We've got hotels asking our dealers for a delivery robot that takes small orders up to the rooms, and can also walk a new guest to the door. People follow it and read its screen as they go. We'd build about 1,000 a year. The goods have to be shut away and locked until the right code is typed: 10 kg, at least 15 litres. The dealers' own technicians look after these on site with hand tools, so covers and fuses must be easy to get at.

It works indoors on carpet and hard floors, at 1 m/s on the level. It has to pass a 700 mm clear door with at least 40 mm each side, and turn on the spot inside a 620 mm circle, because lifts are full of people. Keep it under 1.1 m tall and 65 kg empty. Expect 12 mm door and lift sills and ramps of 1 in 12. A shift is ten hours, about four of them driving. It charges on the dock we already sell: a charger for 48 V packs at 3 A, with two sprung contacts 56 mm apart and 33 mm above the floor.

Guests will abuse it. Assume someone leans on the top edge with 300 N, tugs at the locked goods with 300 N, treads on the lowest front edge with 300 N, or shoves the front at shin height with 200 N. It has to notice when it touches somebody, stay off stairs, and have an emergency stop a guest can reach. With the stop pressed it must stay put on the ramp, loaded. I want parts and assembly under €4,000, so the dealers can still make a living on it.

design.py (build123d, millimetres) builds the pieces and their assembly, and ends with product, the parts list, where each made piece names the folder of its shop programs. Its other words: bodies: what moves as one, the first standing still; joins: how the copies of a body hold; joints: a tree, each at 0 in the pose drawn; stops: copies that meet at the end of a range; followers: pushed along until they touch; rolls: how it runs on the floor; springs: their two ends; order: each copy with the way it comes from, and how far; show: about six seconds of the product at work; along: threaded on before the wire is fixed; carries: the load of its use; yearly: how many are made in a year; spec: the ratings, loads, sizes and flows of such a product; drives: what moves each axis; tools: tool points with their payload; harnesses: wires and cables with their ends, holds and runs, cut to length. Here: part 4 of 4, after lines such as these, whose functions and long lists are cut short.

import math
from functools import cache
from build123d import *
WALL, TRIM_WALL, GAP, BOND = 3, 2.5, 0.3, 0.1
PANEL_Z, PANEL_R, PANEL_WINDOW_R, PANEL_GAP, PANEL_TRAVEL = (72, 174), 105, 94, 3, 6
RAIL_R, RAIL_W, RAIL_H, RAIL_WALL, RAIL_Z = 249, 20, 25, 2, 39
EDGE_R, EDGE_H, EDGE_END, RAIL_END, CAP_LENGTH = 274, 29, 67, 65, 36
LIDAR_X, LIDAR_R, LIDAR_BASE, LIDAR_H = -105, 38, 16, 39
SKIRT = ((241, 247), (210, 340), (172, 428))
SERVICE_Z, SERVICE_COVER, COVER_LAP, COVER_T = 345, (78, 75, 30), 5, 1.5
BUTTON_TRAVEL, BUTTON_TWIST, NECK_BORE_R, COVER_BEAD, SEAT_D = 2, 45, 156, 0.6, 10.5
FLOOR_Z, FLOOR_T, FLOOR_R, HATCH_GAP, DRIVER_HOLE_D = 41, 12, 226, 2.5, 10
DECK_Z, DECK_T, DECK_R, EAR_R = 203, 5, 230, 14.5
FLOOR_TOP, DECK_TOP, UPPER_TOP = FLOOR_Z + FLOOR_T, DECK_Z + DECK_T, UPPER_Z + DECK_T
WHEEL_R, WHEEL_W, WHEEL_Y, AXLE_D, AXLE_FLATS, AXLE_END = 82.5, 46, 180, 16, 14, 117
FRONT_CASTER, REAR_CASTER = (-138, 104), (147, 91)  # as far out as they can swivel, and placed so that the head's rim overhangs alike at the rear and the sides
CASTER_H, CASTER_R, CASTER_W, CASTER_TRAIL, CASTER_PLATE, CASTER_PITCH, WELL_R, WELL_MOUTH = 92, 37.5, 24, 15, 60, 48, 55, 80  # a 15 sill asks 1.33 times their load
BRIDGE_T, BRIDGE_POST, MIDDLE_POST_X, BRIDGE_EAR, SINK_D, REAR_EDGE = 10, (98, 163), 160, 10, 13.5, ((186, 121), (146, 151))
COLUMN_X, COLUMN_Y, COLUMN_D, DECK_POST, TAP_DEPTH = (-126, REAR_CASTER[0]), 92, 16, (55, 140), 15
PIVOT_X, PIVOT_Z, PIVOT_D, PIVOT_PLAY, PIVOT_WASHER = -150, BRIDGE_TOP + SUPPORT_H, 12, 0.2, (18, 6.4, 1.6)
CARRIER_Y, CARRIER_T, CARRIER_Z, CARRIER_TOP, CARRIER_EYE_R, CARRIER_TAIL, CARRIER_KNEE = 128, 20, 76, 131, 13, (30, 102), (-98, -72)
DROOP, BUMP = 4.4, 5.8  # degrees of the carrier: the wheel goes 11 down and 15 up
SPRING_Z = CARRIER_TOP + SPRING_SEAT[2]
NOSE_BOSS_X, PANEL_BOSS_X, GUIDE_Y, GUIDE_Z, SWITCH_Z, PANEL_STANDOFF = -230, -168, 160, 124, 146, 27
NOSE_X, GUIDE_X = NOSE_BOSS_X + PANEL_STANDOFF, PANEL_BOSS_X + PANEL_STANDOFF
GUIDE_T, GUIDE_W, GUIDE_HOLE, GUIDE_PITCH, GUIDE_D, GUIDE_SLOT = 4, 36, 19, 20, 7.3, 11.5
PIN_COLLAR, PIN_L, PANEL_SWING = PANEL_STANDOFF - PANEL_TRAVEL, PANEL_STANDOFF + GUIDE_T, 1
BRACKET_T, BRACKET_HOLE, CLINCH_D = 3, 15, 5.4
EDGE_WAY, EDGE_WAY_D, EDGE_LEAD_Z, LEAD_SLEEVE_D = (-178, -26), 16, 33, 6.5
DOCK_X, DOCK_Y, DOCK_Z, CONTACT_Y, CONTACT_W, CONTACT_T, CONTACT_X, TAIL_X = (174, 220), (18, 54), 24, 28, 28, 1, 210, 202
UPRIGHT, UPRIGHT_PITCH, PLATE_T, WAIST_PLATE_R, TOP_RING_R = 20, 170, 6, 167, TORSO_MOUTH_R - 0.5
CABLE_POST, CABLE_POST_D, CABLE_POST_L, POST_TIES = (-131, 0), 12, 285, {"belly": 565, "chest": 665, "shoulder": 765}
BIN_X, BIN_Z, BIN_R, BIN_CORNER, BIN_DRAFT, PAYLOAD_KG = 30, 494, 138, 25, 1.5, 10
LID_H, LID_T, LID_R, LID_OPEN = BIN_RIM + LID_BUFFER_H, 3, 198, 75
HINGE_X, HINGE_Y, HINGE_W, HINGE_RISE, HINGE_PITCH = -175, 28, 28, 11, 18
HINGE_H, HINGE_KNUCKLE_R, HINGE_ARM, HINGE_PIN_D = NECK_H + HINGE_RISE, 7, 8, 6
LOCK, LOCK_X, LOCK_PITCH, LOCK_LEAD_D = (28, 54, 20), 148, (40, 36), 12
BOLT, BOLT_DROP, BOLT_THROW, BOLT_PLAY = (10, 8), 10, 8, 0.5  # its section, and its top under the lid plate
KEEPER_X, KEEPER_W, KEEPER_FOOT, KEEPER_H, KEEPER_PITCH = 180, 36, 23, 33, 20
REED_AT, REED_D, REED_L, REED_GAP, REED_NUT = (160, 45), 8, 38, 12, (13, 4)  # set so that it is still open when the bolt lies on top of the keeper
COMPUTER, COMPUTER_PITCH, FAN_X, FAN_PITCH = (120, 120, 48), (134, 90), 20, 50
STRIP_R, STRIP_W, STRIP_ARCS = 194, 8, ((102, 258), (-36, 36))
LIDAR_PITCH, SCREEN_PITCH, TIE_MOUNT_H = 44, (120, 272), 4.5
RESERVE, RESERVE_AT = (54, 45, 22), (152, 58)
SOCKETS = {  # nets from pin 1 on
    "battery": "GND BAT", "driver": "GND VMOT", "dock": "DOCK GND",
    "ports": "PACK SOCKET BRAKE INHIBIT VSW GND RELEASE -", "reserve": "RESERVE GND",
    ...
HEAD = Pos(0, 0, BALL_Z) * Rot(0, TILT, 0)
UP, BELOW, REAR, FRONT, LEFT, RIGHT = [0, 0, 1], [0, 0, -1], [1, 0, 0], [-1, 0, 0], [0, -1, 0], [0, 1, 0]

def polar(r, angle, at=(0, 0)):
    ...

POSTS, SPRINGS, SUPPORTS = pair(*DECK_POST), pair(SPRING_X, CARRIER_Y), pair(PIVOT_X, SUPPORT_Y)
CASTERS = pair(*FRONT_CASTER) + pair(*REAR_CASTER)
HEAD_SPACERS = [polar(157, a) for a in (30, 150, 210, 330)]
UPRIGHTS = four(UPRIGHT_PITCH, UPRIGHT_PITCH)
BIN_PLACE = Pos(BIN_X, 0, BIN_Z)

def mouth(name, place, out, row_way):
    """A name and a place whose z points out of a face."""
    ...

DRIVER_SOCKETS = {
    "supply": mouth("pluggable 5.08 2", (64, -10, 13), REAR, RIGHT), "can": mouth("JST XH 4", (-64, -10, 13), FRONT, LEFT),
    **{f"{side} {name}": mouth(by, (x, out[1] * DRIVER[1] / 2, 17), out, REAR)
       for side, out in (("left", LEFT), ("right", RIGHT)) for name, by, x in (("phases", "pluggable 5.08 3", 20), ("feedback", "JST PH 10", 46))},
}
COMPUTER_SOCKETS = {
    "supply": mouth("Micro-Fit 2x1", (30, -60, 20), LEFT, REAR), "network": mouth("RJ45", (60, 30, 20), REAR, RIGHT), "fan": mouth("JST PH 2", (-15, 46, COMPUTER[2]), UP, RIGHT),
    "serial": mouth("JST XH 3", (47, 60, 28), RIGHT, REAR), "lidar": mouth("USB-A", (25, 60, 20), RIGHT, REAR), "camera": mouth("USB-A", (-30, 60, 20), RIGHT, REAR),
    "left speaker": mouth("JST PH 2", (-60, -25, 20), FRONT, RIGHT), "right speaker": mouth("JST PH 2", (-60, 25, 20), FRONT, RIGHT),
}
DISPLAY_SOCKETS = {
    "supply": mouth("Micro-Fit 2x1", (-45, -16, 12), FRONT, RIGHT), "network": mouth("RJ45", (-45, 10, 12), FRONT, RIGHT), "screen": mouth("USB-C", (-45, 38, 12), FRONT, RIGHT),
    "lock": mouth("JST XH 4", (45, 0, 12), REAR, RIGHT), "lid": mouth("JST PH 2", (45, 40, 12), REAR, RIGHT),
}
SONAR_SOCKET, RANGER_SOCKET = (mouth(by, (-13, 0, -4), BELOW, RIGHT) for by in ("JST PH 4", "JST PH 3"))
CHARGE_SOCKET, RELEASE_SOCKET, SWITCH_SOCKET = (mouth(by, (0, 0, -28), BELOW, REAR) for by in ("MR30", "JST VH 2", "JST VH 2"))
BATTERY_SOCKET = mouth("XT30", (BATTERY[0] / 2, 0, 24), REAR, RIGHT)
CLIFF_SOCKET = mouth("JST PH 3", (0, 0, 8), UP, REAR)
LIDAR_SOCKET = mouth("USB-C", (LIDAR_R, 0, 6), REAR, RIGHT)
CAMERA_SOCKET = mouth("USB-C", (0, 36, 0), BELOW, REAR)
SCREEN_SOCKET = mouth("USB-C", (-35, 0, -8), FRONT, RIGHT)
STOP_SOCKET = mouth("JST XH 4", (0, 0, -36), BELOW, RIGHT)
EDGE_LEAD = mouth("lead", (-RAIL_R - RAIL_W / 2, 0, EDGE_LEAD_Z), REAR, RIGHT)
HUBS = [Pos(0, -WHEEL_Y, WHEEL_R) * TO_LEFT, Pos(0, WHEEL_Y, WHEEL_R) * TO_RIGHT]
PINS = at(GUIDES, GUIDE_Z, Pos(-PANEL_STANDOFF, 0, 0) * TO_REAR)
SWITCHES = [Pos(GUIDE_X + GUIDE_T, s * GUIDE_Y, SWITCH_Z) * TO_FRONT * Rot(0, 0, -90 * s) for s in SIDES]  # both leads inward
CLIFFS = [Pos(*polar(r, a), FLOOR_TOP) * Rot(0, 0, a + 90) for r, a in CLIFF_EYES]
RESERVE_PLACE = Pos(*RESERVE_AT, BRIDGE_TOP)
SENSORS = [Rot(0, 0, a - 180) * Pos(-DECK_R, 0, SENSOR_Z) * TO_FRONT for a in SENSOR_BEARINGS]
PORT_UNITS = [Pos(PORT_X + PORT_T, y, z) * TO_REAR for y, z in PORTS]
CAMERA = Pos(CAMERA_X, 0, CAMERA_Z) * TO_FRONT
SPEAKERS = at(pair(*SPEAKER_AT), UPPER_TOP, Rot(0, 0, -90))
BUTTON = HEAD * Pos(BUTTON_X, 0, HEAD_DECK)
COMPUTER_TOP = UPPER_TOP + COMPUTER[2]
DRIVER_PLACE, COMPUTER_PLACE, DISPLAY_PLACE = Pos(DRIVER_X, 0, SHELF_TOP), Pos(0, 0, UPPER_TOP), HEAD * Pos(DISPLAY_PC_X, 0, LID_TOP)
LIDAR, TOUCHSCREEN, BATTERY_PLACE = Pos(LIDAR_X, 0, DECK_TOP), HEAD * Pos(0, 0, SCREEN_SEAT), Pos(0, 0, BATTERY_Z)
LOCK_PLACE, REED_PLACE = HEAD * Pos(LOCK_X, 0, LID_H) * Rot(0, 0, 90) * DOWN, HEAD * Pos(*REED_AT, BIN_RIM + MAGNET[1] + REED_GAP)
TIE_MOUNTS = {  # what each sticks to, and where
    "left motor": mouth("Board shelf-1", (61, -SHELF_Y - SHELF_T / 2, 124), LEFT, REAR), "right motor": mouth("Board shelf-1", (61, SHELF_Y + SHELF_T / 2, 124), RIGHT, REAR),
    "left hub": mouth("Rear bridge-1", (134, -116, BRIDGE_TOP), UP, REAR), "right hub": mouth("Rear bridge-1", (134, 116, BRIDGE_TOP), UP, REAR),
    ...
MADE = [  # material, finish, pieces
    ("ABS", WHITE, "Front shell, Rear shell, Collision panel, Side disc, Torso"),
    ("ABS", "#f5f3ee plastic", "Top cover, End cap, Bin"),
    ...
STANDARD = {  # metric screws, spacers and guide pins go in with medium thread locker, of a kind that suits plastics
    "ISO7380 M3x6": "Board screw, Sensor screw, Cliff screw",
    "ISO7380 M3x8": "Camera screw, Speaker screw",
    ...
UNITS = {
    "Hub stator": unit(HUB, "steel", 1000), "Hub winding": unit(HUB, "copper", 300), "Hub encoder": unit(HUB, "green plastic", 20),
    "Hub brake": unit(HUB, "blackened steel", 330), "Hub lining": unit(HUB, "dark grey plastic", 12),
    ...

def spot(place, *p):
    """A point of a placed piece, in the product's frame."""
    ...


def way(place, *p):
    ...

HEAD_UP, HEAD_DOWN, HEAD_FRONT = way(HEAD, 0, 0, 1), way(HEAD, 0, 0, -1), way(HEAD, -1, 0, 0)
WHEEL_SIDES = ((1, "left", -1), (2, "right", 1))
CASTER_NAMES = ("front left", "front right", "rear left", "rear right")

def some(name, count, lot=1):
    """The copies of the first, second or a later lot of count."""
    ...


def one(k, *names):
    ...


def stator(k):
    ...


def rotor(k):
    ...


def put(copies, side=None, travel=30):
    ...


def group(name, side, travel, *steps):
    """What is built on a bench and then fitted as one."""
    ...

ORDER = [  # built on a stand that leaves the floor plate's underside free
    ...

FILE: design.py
    *group("rear half", REAR, 280, put("Rear shell-1"), put(["Left lens-1", "Right lens-1"], FRONT), put("Rear trim-1", REAR), put(some("Ball stud", 2, 2), FRONT)),
    put(some("Low shell screw", 2), FRONT), put(some("Low shell screw", 2, 2), REAR),
    *group("bumper", BELOW, 60, put("Bumper rail-1"), put(some("Rail lug", 4), UP), put("Lead sleeve-1", REAR),
           put("Safety edge-1", BELOW, 40),  # a straight strip that is stuck on round the rail
           *[put(f"End cap-{k}", [*polar(1, s * (EDGE_END - 90)), 0]) for k, _, s in WHEEL_SIDES]),
    put(some("Rail screw", 4), BELOW),
    put("Service cover-1", REAR, 50),
]

BODIES = {
    "chassis": ["Floor plate-1"],
    **{f"{side} carrier": one(k, "Wheel carrier", "Axle clamp", "Seat washer", "Bump stop") + some("Pivot bush", 2, k) + some("Clamp screw", 2, k) + stator(k) for k, side, _ in WHEEL_SIDES},
    **{f"{side} wheel": rotor(k) for k, side, _ in WHEEL_SIDES},
    **{f"{name} fork": one(k, "Caster fork") for k, name in enumerate(CASTER_NAMES, 1)},
    **{f"{name} roller": one(k, "Caster wheel") for k, name in enumerate(CASTER_NAMES, 1)},
    "panel": ["Collision panel-1", *[c for k in (1, 2, 3) for c in one(k, "Panel insert", "Guide pin", "Pin washer", "Pin screw")]],
    **{f"{side} plunger": one(k, "Switch plunger") for k, side, _ in WHEEL_SIDES},
    "scanner": ["Lidar head-1"],
    "lid": [*one(1, "Lid plate", "Lid grommet", "Lid lock", "Lid switch", "Display computer", "Head ring", "Head face", "Touchscreen", "Stop switch", "Stop nut", "Button ring"),
            *[copy for count, names in ((2, "Hinge arm, Lid switch nut"), (4, "Lid screw with thread lock, Lock screw, Display computer screw, Head spacer, Spacer screw, Head screw, Screen screw"), (8, "Lid nut, Face magnet"))
              for name in names.split(", ") for copy in some(name, count)],
            *[f"Tie mount-{k}" for k, (host, _) in enumerate(TIE_MOUNTS.values(), 1) if host == "Lid plate-1"]],
    "bolt": ["Lock bolt-1"],
    "button": ["Stop button-1"],
    "cap": ["Service cover-1"],
    "release button": ["Release button-1"],
    "main button": ["Main button-1"],
}


def swivels(turn):
    return {f"{name} swivel": turn for name in CASTER_NAMES}


def joint(name, kind, on, moves, place, axis, **more):
    return {"name": name, "type": kind, "on": on, "moves": moves, "at": place, "axis": axis, **more}

JOINTS = [
    # below 0 a wheel follows a dip in the floor, or stays down while the casters cross a sill
    *[joint(f"{side} suspension", "hinge", "chassis", f"{side} carrier", [PIVOT_X, s * CARRIER_Y, PIVOT_Z], LEFT, range=[-DROOP, BUMP]) for _, side, s in WHEEL_SIDES],
    *[joint(f"{side} drive", "hinge", f"{side} carrier", f"{side} wheel", [0, s * WHEEL_Y, WHEEL_R], LEFT) for _, side, s in WHEEL_SIDES],
    *[joint(f"{name} swivel", "hinge", "chassis", f"{name} fork", [x, y, CASTER_H - 10], UP) for name, (x, y) in zip(CASTER_NAMES, CASTERS)],
    *[joint(f"{name} caster", "hinge", f"{name} fork", f"{name} roller", [x - CASTER_TRAIL, y, CASTER_R], LEFT) for name, (x, y) in zip(CASTER_NAMES, CASTERS)],
    # half way in and swung fully, one end is pressed home and the other still rests on its washer; 20 to 30 N open a switch anywhere on its arc
    joint("collision", "turn-slide", "chassis", "panel", [NOSE_X + GUIDE_T / 2, 0, GUIDE_Z], REAR, about=UP,
          range={"slide": [0, PANEL_TRAVEL], "turn": [-PANEL_SWING, PANEL_SWING]}, after={"collision.slide": PANEL_TRAVEL / 2}),
    *[joint(f"{side} switch", "slide", "chassis", f"{side} plunger", [GUIDE_X - 10, s * GUIDE_Y, SWITCH_Z], REAR, range=[0, PANEL_TRAVEL + 1]) for _, side, s in WHEEL_SIDES],
    joint("scan", "hinge", "chassis", "scanner", [LIDAR_X, 0, DECK_TOP + LIDAR_BASE], UP),
    # the head is the bin's lid: while the solenoid draws the bolt, it is lifted by its rear edge, and stays where it is left
    joint("lid", "hinge", "chassis", "lid", spot(HEAD, HINGE_X, 0, HINGE_H), LEFT, range=[0, LID_OPEN], after={"lock": BOLT_THROW}, holds_by=["Hinge base-1", "Hinge arm-1"]),
    joint("lock", "slide", "lid", "bolt", spot(LOCK_PLACE, 0, LOCK[1] / 2, BOLT_DROP + BOLT[1] / 2), HEAD_FRONT, range=[0, BOLT_THROW]),  # it springs back
    joint("stop", "turn-slide", "lid", "button", spot(BUTTON, 0, 0, 0), HEAD_DOWN, range={"slide": [0, BUTTON_TRAVEL], "turn": [0, BUTTON_TWIST]}, holds_by=["Stop switch-1", "Stop button-1"]),
    joint("service", "slide", "chassis", "cap", [SKIRT[1][0], 0, SERVICE_Z], REAR, range=[0, 50], loose=True),  # held by its bead, and peeled off
    joint("release", "slide", "chassis", "release button", spot(PORT_UNITS[1], 0, 0, 0), FRONT, range=[0, BUTTON_TRAVEL]),  # it springs back
    joint("power", "slide", "chassis", "main button", spot(PORT_UNITS[2], 0, 0, 0), FRONT, range=[0, BUTTON_TRAVEL], holds_by=["Main switch-1", "Main button-1"]),
]

# ---------------------------------------------------------------- wiring
#
# Rails     48 V      battery, 10 A fuse, shunt, main switch; charged with 3 A from dock or socket through diodes, a 5 A fuse and the same shunt
#           motors    48 V, 6.3 A through DC relays K2 and K1 in series to the servo driver; a chopper holds it under 57 V
#           +12V_PC   converter U1, peaks of 3.5 of its 5 A: navigation computer, and from it fan, lidar, depth camera and speakers
#           +12V      converter U2, peaks of 3.7 of its 5 A: display computer with its screen and the lid's lock, lights (1.1 A fuse)
#           +12V_CTL  from it by a 1.5 A fuse, 1 A: motion board and, through the stop button, both relays' coils and both brakes
#           +5V, +3V3 regulators of the motion board, 0.2 A: sonar, rangers, drop sensors, controller
#           RESERVE   release battery, 12 V, 0.7 A by a 1.1 A fuse: both brakes, through the release button alone
# Hub motors: phases and brake share one plug at each wheel, and go to the servo driver and the power board. Encoder and Hall sensors have a screened cable and a plug of their own.
# Stop button: by the trunk, one contact cuts the drives and lets the brakes close; the other is read by the motion board through the link.
#           After it is twisted free, the robot waits for a start on its screen. At each start the controller tries both relays by MOTOR_V and LIFTED.
# Lid: the display computer's lock output draws the bolt for 5 s once the right code is typed, and its two inputs read the bolt switch and the lid's reed switch.
#           It lets the robot drive, by the network cable, only with the lid down and the bolt out. Without power the bin stays locked.
# Safety edge and panel switches: they block forward drive at the servo driver by the CAN lead's fourth wire. A controller that hangs loses both relays.
# Charge socket: the charger's plug earths its third pin, which holds both relays out and the brakes shut, whatever the controller says.
# Brake release: it lifts the brakes only while it is held, also with the stop pressed, the robot off, a fuse blown or the pack flat; some 20 N then roll the robot. Its battery lasts an hour.
# Drop sensors: four go to the motion board, three by power board and link. Whatever the angle to an edge, one of them passes it 42 before any wheel when driving, and 17 when backing.
#           They guard the first 0.7 m after a start or a turn, which the depth camera has not seen, at 0.15 m/s, and backing at 0.07 m/s.

NET_COLOURS = {"GND": "black", "BAT": "red", "VMOT": "red", "DOCK": "red", "PACK": "red", "VSW": "orange", "SOCKET": "red"}
PIN_COLOURS = "yellow green blue white brown orange grey violet pink".split() * 3


def on_board(board_copy, ref, **more):
    return {"board": board_copy, "ref": ref, **more}


def on_unit(copy, place, socket, **more):
    by, face = socket
    return {"on": copy, "by": by, "at": spot(place * face, 0, 0, 0), "out": way(place * face, 0, 0, 1), "row": way(place * face, 1, 0, 0), **more}


def tied(mount, bundle):
    place = TIE_MOUNTS[mount][1]
    return {"tie": f"Tie mount-{list(TIE_MOUNTS).index(mount) + 1}", "at": spot(place, 0, 0, TIE_MOUNT_H + bundle / 2), "along": way(place, 1, 0, 0)}


def on_upright(k, side, z, bundle):
    return {"tie": f"Upright-{k}", "at": list(Vector(*UPRIGHTS[k - 1], z) + Vector(side) * (UPRIGHT + bundle) / 2), "along": UP}


def lid_holds(side, s, bundle):
    """A cable's way to the lid: under the bin, up the post in front of it, and between the hinges close by their axis."""
    beside = polar((CABLE_POST_D + bundle) / 2, s * 130, CABLE_POST)
    return {"waist": tied(f"{side} waist", bundle), **{name: {"tie": "Cable post-1", "at": [*beside, z], "along": UP} for name, z in POST_TIES.items()}, "lid": tied(f"{side} lid", bundle)}


def wires(socket, a, b, size, amps, pins=None):
    """From these pins of a socket at end a (all, if none are named) to pins 1, 2 and so on of end b."""
    nets = SOCKETS[socket].split()
    return [[net, f"{a}.{pin}", f"{b}.{k}", f"{size} {'red' if net[0] == '+' else NET_COLOURS.get(net) or PIN_COLOURS[pin - 1]}", amps]
            for k, pin in enumerate(pins or range(1, len(nets) + 1), 1) for net in [nets[pin - 1]]]


def lead(name, after, a, b, via, holds=None, cover=None, **cores):
    """A harness without branches, from end a to end b."""
    run = ["a", *via, "b"]
    return {"name": name, "after": after, "ends": {"a": a, "b": b}, "holds": holds or {}, "runs": [{"via": run, "cover": cover} if cover else run], **cores}


def ready_made(kind, d, amps):
    return [{"kind": kind, "d": d, "from": "a", "to": "b", "amps": amps}]


def in_head(*p):
    return spot(HEAD, *p)


POWER, MOTION = "Power board-1", "Motion board-1"
EDGE_PLUG = [-163, 14, 35.3]  # the bumper unplugs under the floor plate
LIDAR_PLUG = [174, 106, 190]  # the body's USB lead parts behind the rear shell
MOTOR_PLUG, FEEDBACK_PLUG = (122, 112, 150), (122, 122, 172)  # each wheel unplugs above the rear bridge, behind the rear shell


def on_driver(socket, **more):
    return on_unit("Servo driver-1", DRIVER_PLACE, DRIVER_SOCKETS[socket], **more)


def on_computer(socket):
    return on_unit("Computer-1", COMPUTER_PLACE, COMPUTER_SOCKETS[socket])


def on_display(socket):
    return on_unit("Display computer-1", DISPLAY_PLACE, DISPLAY_SOCKETS[socket])


def own_lead(copy, place, *face):
    return on_unit(copy, place, mouth("lead", *face))


def feedback_cable(a, b, first=1):
    """Twisted pairs for the encoder's RS-422 lines and three Hall cores, in a screen that has its own pin and is earthed at the driver."""
    cores = [[net, str(first + k), str(1 + k), PIN_COLOURS[k], 0.05] for k, net in enumerate(SOCKETS["feedback"].split())]
    return [{"kind": "10x0.05 screened twisted-pair robot cable", "d": 4, "from": a, "to": b, "cores": cores}]


def cliff_lead(eye, k, board_copy, ref, via, holds=None):
    return lead(f"{eye} cliff".capitalize(), "@shelf", on_board(board_copy, ref, keyed="label"), on_unit(f"Cliff sensor-{k}", CLIFFS[k - 1], CLIFF_SOCKET, keyed="label"),
                via, holds, "twisted", wires=wires(f"{eye} cliff", "a", "b", "AWG26", 0.02))


def side_harnesses(k, side, s):
    name, ranger = side.capitalize(), SENSORS[k]
    power, feedback = ({"by": by, "at": [x, s * y, z], "row": RIGHT} for by, (x, y, z) in (("Mini-Fit 2x3", MOTOR_PLUG), ("Micro-Fit 2x5", FEEDBACK_PLUG)))
    cores = {"phases": ("AWG18 silicone", 6, (1, 2, 3)), "brake": ("AWG26 flex", 0.35, (4, 5))}
    return [
        # the motor's own leads come with their plugs on; their run beside the carrier takes the suspension's travel
        {"name": f"{name} hub", "after": "@shelf",
         "ends": {"hub": own_lead(f"Hub stator-{k}", HUBS[k - 1], (0, 0, -4), BELOW, REAR) | {"pitch": 0.5},
                  "power": {**power, "out": REAR, "mates": f"{name} motor.plug"}, "feedback": {**feedback, "out": REAR, "mates": f"{name} feedback.a"}},
         "holds": {"axle": {"by": f"Hub stator-{k}", "at": [0, s * (AXLE_END + 2), WHEEL_R], "along": RIGHT}, "bridge": tied(f"{side} hub", 7.6)},
         "runs": [{"via": ["hub", 58, "axle", 170, [12, s * 94, 83], [60, s * 92, 90], [100, s * 110, 110], "bridge"], "cover": "braid"},
                  ["bridge", 80, [158, s * 114, 120], [158, s * 112, 140], "power"], ["bridge", 115, [166, s * 122, 128], [164, s * 123, 156], "feedback"]],
         "wires": [[net, start, start.replace("hub", "power"), *rest] for core in cores.values() for net, start, _, *rest in wires("motor", "hub", "power", *core)],
         "cables": feedback_cable("hub", "feedback", 6)},
        {"name": f"{name} motor", "after": "@shelf",
         "ends": {"plug": {**power, "out": FRONT, "mates": f"{name} hub.power"}, "phases": on_driver(f"{side} phases"), "brake": on_board(POWER, f"J{9 + k}")},
         "holds": {"leg": tied(f"{side} motor", 5.5)},
         "runs": [{"via": ["plug", 70, "leg", 95, [24, s * 88, 128], [12, s * 86, 140], [22, s * 74, 147], "phases"], "cover": "twisted"}, ["plug", 100, [96, s * 100, 164], [108, s * 74, 176], "brake"]],
         "wires": [wire for end, core in cores.items() for wire in wires("motor", "plug", end, *core)]},
        lead(f"{name} feedback", "@shelf", {**feedback, "out": FRONT, "mates": f"{name} hub.feedback"}, on_driver(f"{side} feedback"), [120, [64, s * 106, 166]], cables=feedback_cable("a", "b")),
        lead(f"{name} panel switch", "@shelf", on_board(MOTION, f"J{6 + k}"), own_lead(f"Panel switch-{k}", SWITCHES[k - 1], (15, 0, -8), REAR, RIGHT),
             [105, [-122, s * 90, 172]], cover="twisted", wires=wires(f"{side} switch", "a", "b", "AWG24", 0.01)),
        cliff_lead(f"{side} nose", k, MOTION, f"J{9 + k}", [145, [-172, s * 36, 166], [-194, s * 60, 120]]),
        cliff_lead(f"{side} front", k + 2, MOTION, f"J{11 + k}", [120, [-110, s * 90, 178], [-122, s * 130, 162], "switch", 120, [-116, s * 180, 152], [-108, s * 187, 120]],
                   {"switch": {"tie": f"Panel switch-{k}", "at": [GUIDE_X + 18, s * GUIDE_Y, SWITCH_Z + 10], "along": RIGHT}}),
        cliff_lead(f"{side} rear", k + 4, POWER, f"J{12 + k}", [105, [192, s * 76, 166], [180, s * 96, 120], "bridge", 95, [152, s * 154, 106]], {"bridge": tied(f"{side} cliff", 2.8)}),
        lead(f"{name} ranger", "@deck", on_board(MOTION, f"J{4 + k}", keyed="label"), on_unit(f"Ranger-{k}", ranger, RANGER_SOCKET),
             [105, [-160, s * 66, 178]], cover="twisted", wires=wires(f"{side} ranger", "a", "b", "AWG26", 0.03)),
        lead(f"{name} light ring", "@deck", on_board(POWER, f"J{7 + k}"), on_board(f"Light board-{k}", "J1"),
             [135, [118, s * 90, 175], [112, s * 135, 190], "deck", 105, [92, s * 205, 180], [58, s * 210, 158]], {"deck": tied(f"{side} ring", 2.4)}, "twisted", wires=wires("ring", "a", "b", "AWG26", 0.1)),
        lead(f"{name} speaker", "@upper frame", on_computer(f"{side} speaker"), own_lead(f"Speaker-{k}", SPEAKERS[k - 1], (s * 25, 23, 12), RIGHT, REAR),
             [72], cover="twisted", wires=wires("speaker", "a", "b", "AWG24", 1)),
    ]


def strip_lead(copy, bearing, out):
    return own_lead(copy, Rot(0, 0, bearing), (STRIP_R + STRIP_W / 2, 0, DECK_TOP + 1.2), out, REAR)


HARNESSES = [
    # the untied loop on the rear bridge lets the pack down 50, and its plug is clear of the floor plate after 25
    lead("Battery", "@shelf", on_board(POWER, "J1"), on_unit("Battery-1", BATTERY_PLACE, BATTERY_SOCKET),
         [85, [172, -74, 186], "column", 82, [170, -74, 110], "bridge", 165, [176, 6, 108], [160, 26, 110], [132, 14, 110], [106, 0, 90]],
         {"column": {"tie": "Deck column-3", "at": [REAR_CASTER[0] + 11, -COLUMN_Y, 140], "along": UP}, "bridge": tied("battery", 6.5)}, "braid",
         wires=wires("battery", "a", "b", "AWG16 silicone", 7.7)),
    lead("Motor supply", "@shelf", on_board(POWER, "J3"), on_driver("supply"), [75, [106, -10, 182], [90, -10, 158]], wires=wires("driver", "a", "b", "AWG16 silicone", 6.3)),
    {"name": "Dock", "after": "@shelf",
     "ends": {"board": on_board(POWER, "J2"),
              **{side: {"on": f"Dock contact-{k}", "by": "ring M4", "at": [CONTACT_X, s * CONTACT_Y, FLOOR_Z + CONTACT_T], "out": [0, -s, 0], "row": UP} for k, side, s in WHEEL_SIDES}},
     "holds": {"fork": {"at": [CONTACT_X, 0, 75], "along": UP}},
     "runs": [{"via": ["board", 130, [208, -10, 176], [216, -4, 145], "fork"], "cover": "braid"}, ["fork", 41, "left"], ["fork", 41, "right"]],
     "wires": wires("dock", "board", "left", "AWG18 silicone", 3, (1,)) + wires("dock", "board", "right", "AWG18 silicone", 3, (2,))},
    cliff_lead("tail", 7, POWER, "J12", [140, [208, 8, 166], [214, 12, 135], [198, 8, 90]]),
    lead("Reserve", "Release battery-1", on_board(POWER, "J15"), own_lead("Release battery-1", RESERVE_PLACE, (18, RESERVE[1] / 2, 12), RIGHT, REAR),
         [85, [166, 98, 126], "column", 100, [162, 82, 172]], {"column": {"tie": "Deck column-4", "at": [REAR_CASTER[0] + 9.6, COLUMN_Y, 148], "along": UP}}, "twisted", wires=wires("reserve", "a", "b", "AWG22", 0.7)),
    lead("Link", "@shelf", on_board(POWER, "J6"), on_board(MOTION, "J1"), [115, [92, 48, 172], [78, 64, 150], "rear", 107, "front", 100, [-72, 64, 150], [-86, 48, 172]],
         {"rear": tied("rear link", 7), "front": tied("front link", 7)}, "braid", wires=wires("link", "a", "b", "AWG26", 0.2)),
    lead("CAN", "@shelf", on_board(MOTION, "J2"), on_driver("can"), [50, [-86, -10, 166], [-74, -10, 152]], cover="twisted", wires=wires("can", "a", "b", "AWG26", 0.05)),
    lead("Sonar", "@deck", on_board(MOTION, "J4"), on_unit("Sonar-1", SENSORS[0], SONAR_SOCKET), [90, [-172, 8, 178]], cover="twisted", wires=wires("sonar", "a", "b", "AWG26", 0.02)),
    lead("Safety edge", "@shelf", on_board(MOTION, "J9"), {"by": "JST SM 2", "at": EDGE_PLUG, "out": REAR, "row": RIGHT, "mates": "Edge tail.b"},
         [135, [-174, -20, 166], [-178, -26, 105], "post", 95, [*EDGE_WAY, FLOOR_TOP + 5], [-168, -26, EDGE_LEAD_Z], "floor", 110, [-112, -22, 35], [-106, -4, 35], [-122, 14, 35]],
         {"post": {"tie": "Bridge post-3", "at": [-MIDDLE_POST_X, -COLUMN_D / 2 - 1.2, 75], "along": UP}, "floor": tied("edge plug", 2.4)}, "twisted", wires=wires("edge", "a", "b", "AWG26", 0.01)),
    lead("Edge tail", "@bumper", on_unit("Safety edge-1", Location(), EDGE_LEAD), {"by": "JST SM 2", "at": EDGE_PLUG, "out": FRONT, "row": RIGHT, "mates": "Safety edge.b", "fitted_in_place": True},
         [62, [-232, 0, EDGE_LEAD_Z], "floor", 24], {"floor": tied("edge tail", 2.4)}, "twisted", wires=wires("edge", "a", "b", "AWG26", 0.01)),
    *[harness for sides in WHEEL_SIDES for harness in side_harnesses(*sides)],
    {"name": "Slot light", "after": "@deck",
     "ends": {"board": on_board(POWER, "J7"), "front": strip_lead("Front strip-1", STRIP_ARCS[0][0], LEFT), "rear": strip_lead("Rear strip-1", STRIP_ARCS[1][1], RIGHT)},
     "holds": {"deck": tied("glow", 2.6), "fork": {"at": [72, 176, 220], "along": UP}},
     "runs": [["board", 90, [110, 78, 185], "deck", 94, [80, 165, 192], "fork"], ["fork", 130, [55, 184, 228], [0, 196, 213], "front"], ["fork", 125, [90, 176, 228], [135, 156, 212], "rear"]],
     "wires": wires("glow", "board", "front", "AWG26", 0.2, (1, 2)) + wires("glow", "board", "rear", "AWG26", 0.1, (3, 4))},
    lead("Serial line", "@deck", on_board(POWER, "J16"), on_computer("serial"), [120, [138, 76, 180], [92, 96, 194], "deck", 170, [78, 152, 190], [74, 164, 215], [72, 156, 268], "top", 78],
         {"deck": tied("serial", 3), "top": tied("top serial", 3)}, "twisted", wires=wires("serial", "a", "b", "AWG26", 0.01)),
    lead("Lidar", "@deck", on_unit("Lidar base-1", LIDAR, LIDAR_SOCKET), {"by": "USB-A", "at": LIDAR_PLUG, "out": LEFT, "row": REAR, "mates": "Lidar extension.a"},
         [110, "deck", 150, [110, 32, 202], [152, 50, 192]], {"deck": tied("lidar", 3.5)}, cables=ready_made("USB cable", 3.5, 0.5)),
    lead("Lidar extension", "@deck", {"by": "USB-A", "at": LIDAR_PLUG, "out": RIGHT, "row": REAR, "mates": "Lidar.b"}, on_computer("lidar") | {"after": "@waist frame"},
         [57, "deck", 195, [84, 160, 184], [62, 166, 205], [58, 166, 255], [46, 150, 268], "top", 46], {"deck": tied("lidar plug", 3.5), "top": tied("top lidar", 3.5)}, cables=ready_made("USB cable", 3.5, 0.5)),
    lead("Fan", "@upper frame", on_computer("fan"), own_lead("Fan-1", Pos(FAN_X, 0, COMPUTER_TOP), (-15, 30, 10), RIGHT, REAR), [50, [-4, 46, 322]], cover="twisted", wires=wires("fan", "a", "b", "AWG26", 0.1)),
    {"name": "Ports", "after": "@deck",
     "ends": {"board": on_board(POWER, "J4"), "socket": on_unit("Charge socket-1", PORT_UNITS[0], CHARGE_SOCKET),
              "release": on_unit("Brake release-1", PORT_UNITS[1], RELEASE_SOCKET, keyed="label"), "switch": on_unit("Main switch-1", PORT_UNITS[2], SWITCH_SOCKET, keyed="label")},
     "holds": {"deck": tied("ports", 8), "top": tied("top ports", 8), "upright": on_upright(2, REAR, 325, 8), "fork": {"at": [106, -40, 350], "along": RIGHT}},
     "runs": [{"via": ["board", 114, [122, -72, 194], "deck", 148, [88, -162, 190], [76, -168, 215], [78, -164, 262], "top", 102, [112, -92, 285], "upright"], "cover": "braid"},
              ["upright", 65, "fork"], ["fork", 68, "socket"], ["fork", 60, "release"], ["fork", 80, "switch"]],
     "wires": wires("ports", "board", "switch", "AWG16 silicone", 7.7, (1, 5)) + wires("ports", "board", "socket", "AWG20 silicone", 3, (2, 6, 4)) + wires("ports", "board", "release", "AWG20 silicone", 0.7, (3, 7))},
    {"name": "Trunk", "after": "@deck",
     "ends": {"board": on_board(POWER, "J5"), "computer": on_computer("supply"), "display": on_display("supply"), "stop": on_unit("Stop switch-1", BUTTON, STOP_SOCKET)},
     "holds": {"deck": tied("trunk", 6.5), "top": tied("top trunk", 6.5), "low": on_upright(2, FRONT, 315, 6.5), "high": on_upright(2, FRONT, 380, 5.5),
               **lid_holds("left", -1, 5.5), "fork": {"at": in_head(-44, -14, 162), "along": HEAD_FRONT}, "head": tied("stop", 3.5)},
     "runs": [{"via": ["board", 109, [98, -66, 190], "deck", 147, [72, -150, 190], [62, -162, 215], [60, -160, 262], "top", 78, "low", 66, "high", 148, [56, -52, 418], [24, -62, 436], "waist",
                       205, [-72, -62, 446], [-104, -34, 487], "belly", 101, "chest", 101, "shoulder", 135, "lid", 72, "fork"], "cover": "braid"},
              ["low", 105, [56, -88, 330], [34, -88, 290], "computer"], ["fork", 42, "display"], ["fork", 122, in_head(-10, -58, 160), "head", 160, in_head(108, -45, 166), "stop"]],
     "wires": wires("trunk", "board", "computer", "AWG20", 3.5, (1, 5)) + wires("trunk", "board", "display", "AWG20", 2.2, (2, 6)) + wires("trunk", "board", "stop", "AWG24", 0.8, (3, 7, 4, 8))},
    lead("Camera", "@waist frame", on_computer("camera"), on_unit("Depth camera-1", CAMERA, CAMERA_SOCKET),
         [131, [-45, 112, 295], "upright", 148, [-64, 48, 420]], {"upright": on_upright(3, REAR, 361, 4)}, cables=ready_made("USB cable", 4, 0.5)),
    lead("Network", "@waist frame", on_computer("network"), on_display("network") | {"after": "Lid screw with thread lock-1"},
         [130, [110, 45, 305], "upright", 160, [66, 52, 416], [26, 62, 436], "waist", 205, [-72, 62, 446], [-104, 34, 487], "belly", 101, "chest", 101, "shoulder", 134, "lid", 101],
         {"upright": on_upright(4, LEFT, 365, 4), **lid_holds("right", 1, 4)}, cables=ready_made("Cat6 slim patch cable", 4, 0.01)),
    lead("Screen", "@lid", on_display("screen"), on_unit("Touchscreen-1", TOUCHSCREEN, SCREEN_SOCKET),
         [134, in_head(-95, 58, 158), "spacer", 148, in_head(-118, 62, 215), in_head(-90, 8, 230)],
         {"spacer": {"tie": "Head spacer-2", "at": in_head(*polar(COLUMN_D / 2 + 2, -30, HEAD_SPACERS[1]), 182), "along": HEAD_UP}}, cables=ready_made("USB cable", 4, 1)),
    lead("Lock", "@lid", on_display("lock"), own_lead("Lid lock-1", LOCK_PLACE, (0, 0, 0), BELOW, REAR), [65, in_head(136, 0, 166)], wires=wires("lock", "a", "b", "AWG24", 1)),
    lead("Lid switch", "@lid", on_display("lid"), own_lead("Lid switch-1", REED_PLACE, (0, 0, REED_L), UP, RIGHT), [85, in_head(146, 44, 189)], cover="twisted", wires=wires("lid", "a", "b", "AWG26", 0.01)),
]

product = {
    "name": "Peanut hotel service robot",
    "yearly": 1000,
    "pieces": {
        **{name: {"folder": name.lower().replace(" ", "_"), "material": material, "finish": finish} for material, finish, names in MADE for name in names.split(", ")},
        **{name: {"bought": size} for size, names in STANDARD.items() for name in names.split(", ")},
        **UNITS,
    },
    "bodies": BODIES,

    "joins": [
        *[[bush, f"Wheel carrier-{k}", "press"] for k in (1, 2) for bush in some("Pivot bush", 2, k)],
        *[[support, "Pivot shaft-1", "clamp"] for support in some("Shaft support", 2)],
        # the waist's spacers and screws are drawn up on these, not on the plastic
        *[[sleeve, shell, "press"] for lot, shell in enumerate(("Skirt-1", "Waist band-1", "Torso-1"), 1) for sleeve in some("Waist sleeve", 4, lot)],
        # melted in; the inserts are drawn to their holes' size, and their knurls stand 0.4 over it
        *[[insert, "Dock block-1", "press"] for insert in some("Contact insert", 2)],
        *[[insert, "Collision panel-1", "press"] for insert in some("Panel insert", 3)],
        # self-clinching: the sheet flows into an undercut in the shank
        *[[piece, "Board shelf-1", "press"] for piece in some("Standoff", 8) + some("Clinch nut", 4)],
        *[[clinch, cheek, "press"] for clinch, cheek in zip(some("Cheek nut", 4), ["Left cheek-1", "Right cheek-1"] * 2)],
        *[[clinch, "Lid plate-1", "press"] for clinch in some("Lid nut", 8)],
        *[[piece, deck, "snap"] for k, deck in ((1, "Deck-1"), (2, "Upper deck-1")) for piece in some("Grommet", 2, k)],
        *[[*one(k, *names), "snap"] for k in (1, 2, 3, 4) for names in (("Stud grommet", "Shell bracket"), ("Ball stud", "Stud grommet"))],
        ["Floor grommet-1", "Floor plate-1", "snap"], ["Lid grommet-1", "Lid plate-1", "snap"], ["Waist plug-1", "Waist band-1", "snap"], ["Lead sleeve-1", "Bumper rail-1", "snap"],
        *[[lug, "Bumper rail-1", "weld"] for lug in some("Rail lug", 4)],  # TIG fillets of 2 mm, in a jig with the floor plate's holes
        *[[upper, lower, "magnet"] for lower, upper in zip(some("Face magnet", 4), some("Face magnet", 4, 2))],
        # methacrylate adhesive on faces kept free of paint; strips, pads, tie mounts, release battery and safety edge stick by acrylic tape
        *[[f"Tie mount-{k}", host, "glue"] for k, (host, _) in enumerate(TIE_MOUNTS.values(), 1)],
        *[[piece, f"Light ring-{k}", "glue"] for k in (1, 2) for piece in one(k, "Side surround", "Side disc")],
        *[[piece, host, "glue"] for host, pieces in {
            "Front shell-1": ["Front trim-1"], "Rear shell-1": ["Rear trim-1", "Left lens-1", "Right lens-1"], "Bumper rail-1": ["Safety edge-1", *some("End cap", 2)],
            "Deck-1": ["Front strip-1", "Rear strip-1"], "Top cover-1": ["Front diffuser-1", "Rear diffuser-1"], "Board shelf-1": ["Battery pad-1"], "Battery tray-1": ["Battery pad-2"], "Rear bridge-1": ["Release battery-1"],
            "Waist band-1": ["Camera window-1"], "Neck band-1": ["Neck tape-1"], "Head ring-1": ["Button ring-1", *some("Face magnet", 4)], "Bin-1": ["Lid magnet-1"], "Head face-1": some("Face magnet", 4, 2)}.items() for piece in pieces],
    ],
    "joints": JOINTS,
    "stops": [
        *[{"joint": f"{side} suspension", "at": -DROOP, "between": one(k, "Wheel carrier", "Droop stop")} for k, side, _ in WHEEL_SIDES],
        *[{"joint": f"{side} suspension", "at": BUMP, "between": [f"Bump stop-{k}", f"Bump stop-{k + 2}"]} for k, side, _ in WHEEL_SIDES],
        {"joint": "collision.slide", "at": 0, "between": ["Pin washer-1", "Guide bracket-1"]},
        {"joint": "collision.slide", "at": PANEL_TRAVEL, "between": ["Guide pin-1", "Guide bracket-1"]},
        {"joint": "lid", "at": 0, "between": ["Lid plate-1", "Lid buffer-1"]},
        {"joint": "lid", "at": LID_OPEN, "between": ["Hinge arm-1", "Hinge base-1"]},
    ],
    "followers": [{"joint": f"{side} switch", "between": [f"Switch plunger-{k}", "Collision panel-1"], "toward": -1} for k, side, _ in WHEEL_SIDES],
    # The springs set the wheels' grip at rest; the casters carry the remaining weight and the goods, and hold it level.
    "springs": [
        *[{"copy": f"Wheel spring-{k}", "from": ["left carrier" if y < 0 else "right carrier", [x, y, SPRING_Z]], "to": ["chassis", [x, y, DECK_Z]]} for k, (x, y) in enumerate(SPRINGS, 1)],
        *[{"copy": f"Panel spring-{k}", "from": ["panel", spot(pin, 0, 0, 0)], "to": ["chassis", spot(pin, 0, 0, PANEL_STANDOFF)]} for k, pin in enumerate(PINS, 1)],
    ],
    "rolls": {"along": FRONT, "wheels": [*[[f"{side} drive", f"Tyre-{k}"] for k, side, _ in WHEEL_SIDES], *[[f"{name} caster", f"Caster wheel-{k}"] for k, name in enumerate(CASTER_NAMES, 1)]]},
    # 695 degrees a second are 1 m/s; with goods aboard it goes down ramps at half of that.
    # Sills are taken forward: the thrust presses the tyres down, and their grooves key on the edge.
    "drives": [
        *[{"joint": f"{side} drive", "by": one(k, "Hub stator", "Hub rotor"), "rated": 5, "peak": 12, "speed": 695, "brake": True} for k, side, _ in WHEEL_SIDES],
        {"joint": "scan", "by": ["Lidar base-1", "Lidar head-1"], "rated": 0.005, "peak": 0.01, "speed": 3600},
    ],
    "tools": [{"on": "Bin-1", "at": spot(BIN_PLACE, 0, 0, WALL), "payload_kg": PAYLOAD_KG}],
    "carries": [{"on": ["Bin-1"], "newtons": 10 * PAYLOAD_KG}],
    "harnesses": HARNESSES,
    "order": ORDER,
    "show": [
        {"light": True, "seconds": 0.3},
        {"move": {"roll": 100, "scan": 300, **swivels(180)}, "seconds": 0.5, "steady": True},
        {"move": {"roll": 400, "scan": 720}, "seconds": 0.8, "steady": True},
        {"move": {"roll": 500, "scan": 900, "left suspension": BUMP, "right suspension": BUMP}, "seconds": 0.3, "steady": True},
        {"move": {"roll": 600, "scan": 1080, "left suspension": 0, "right suspension": 0}, "seconds": 0.3, "steady": True},
        {"move": {"roll": 900, "scan": 1620}, "seconds": 0.9, "steady": True},
        {"move": {"collision.slide": PANEL_TRAVEL / 2, "collision.turn": PANEL_SWING, "scan": 1710}, "seconds": 0.2},
        {"move": {"collision.slide": PANEL_TRAVEL, "collision.turn": 0, "scan": 1800}, "seconds": 0.2},
        {"move": {"collision.slide": 0, "roll": 820, "scan": 2340, **swivels(0)}, "seconds": 0.7},
        {"move": {"roll": 730, "scan": 2700}, "seconds": 0.6, "steady": True},
        {"move": {"lock": BOLT_THROW}, "seconds": 0.1},
        {"move": {"lid": LID_OPEN}, "seconds": 1.2},
        {"move": {"lid": 0}, "seconds": 1},
        {"move": {"lock": 0}, "seconds": 0.1},
        {"move": {"stop.slide": BUTTON_TRAVEL}, "seconds": 0.3},
    ],
    "spec": {"size": [None, 2 * EDGE_R, 965], "grams": 60000, "volts": 48, "watts": 90, "run_hours": 10,
             "loads": [  # a guest leans on the head, tugs at the locked lid, treads on the bumper or pushes the collision panel
                 {"on": "Head ring-1", "newtons": 300, "way": BELOW},
                 {"on": "Keeper-1", "newtons": 300, "way": HEAD_UP, "at": in_head(KEEPER_X - BRACKET_T / 2, 0, LID_H - BOLT_DROP + BOLT_PLAY)},
                 {"on": "Bumper rail-1", "newtons": 300, "way": BELOW, "at": [-RAIL_R, 0, RAIL_Z + RAIL_H / 2]},
                 {"joint": "collision.slide", "newtons": 200}]},
}
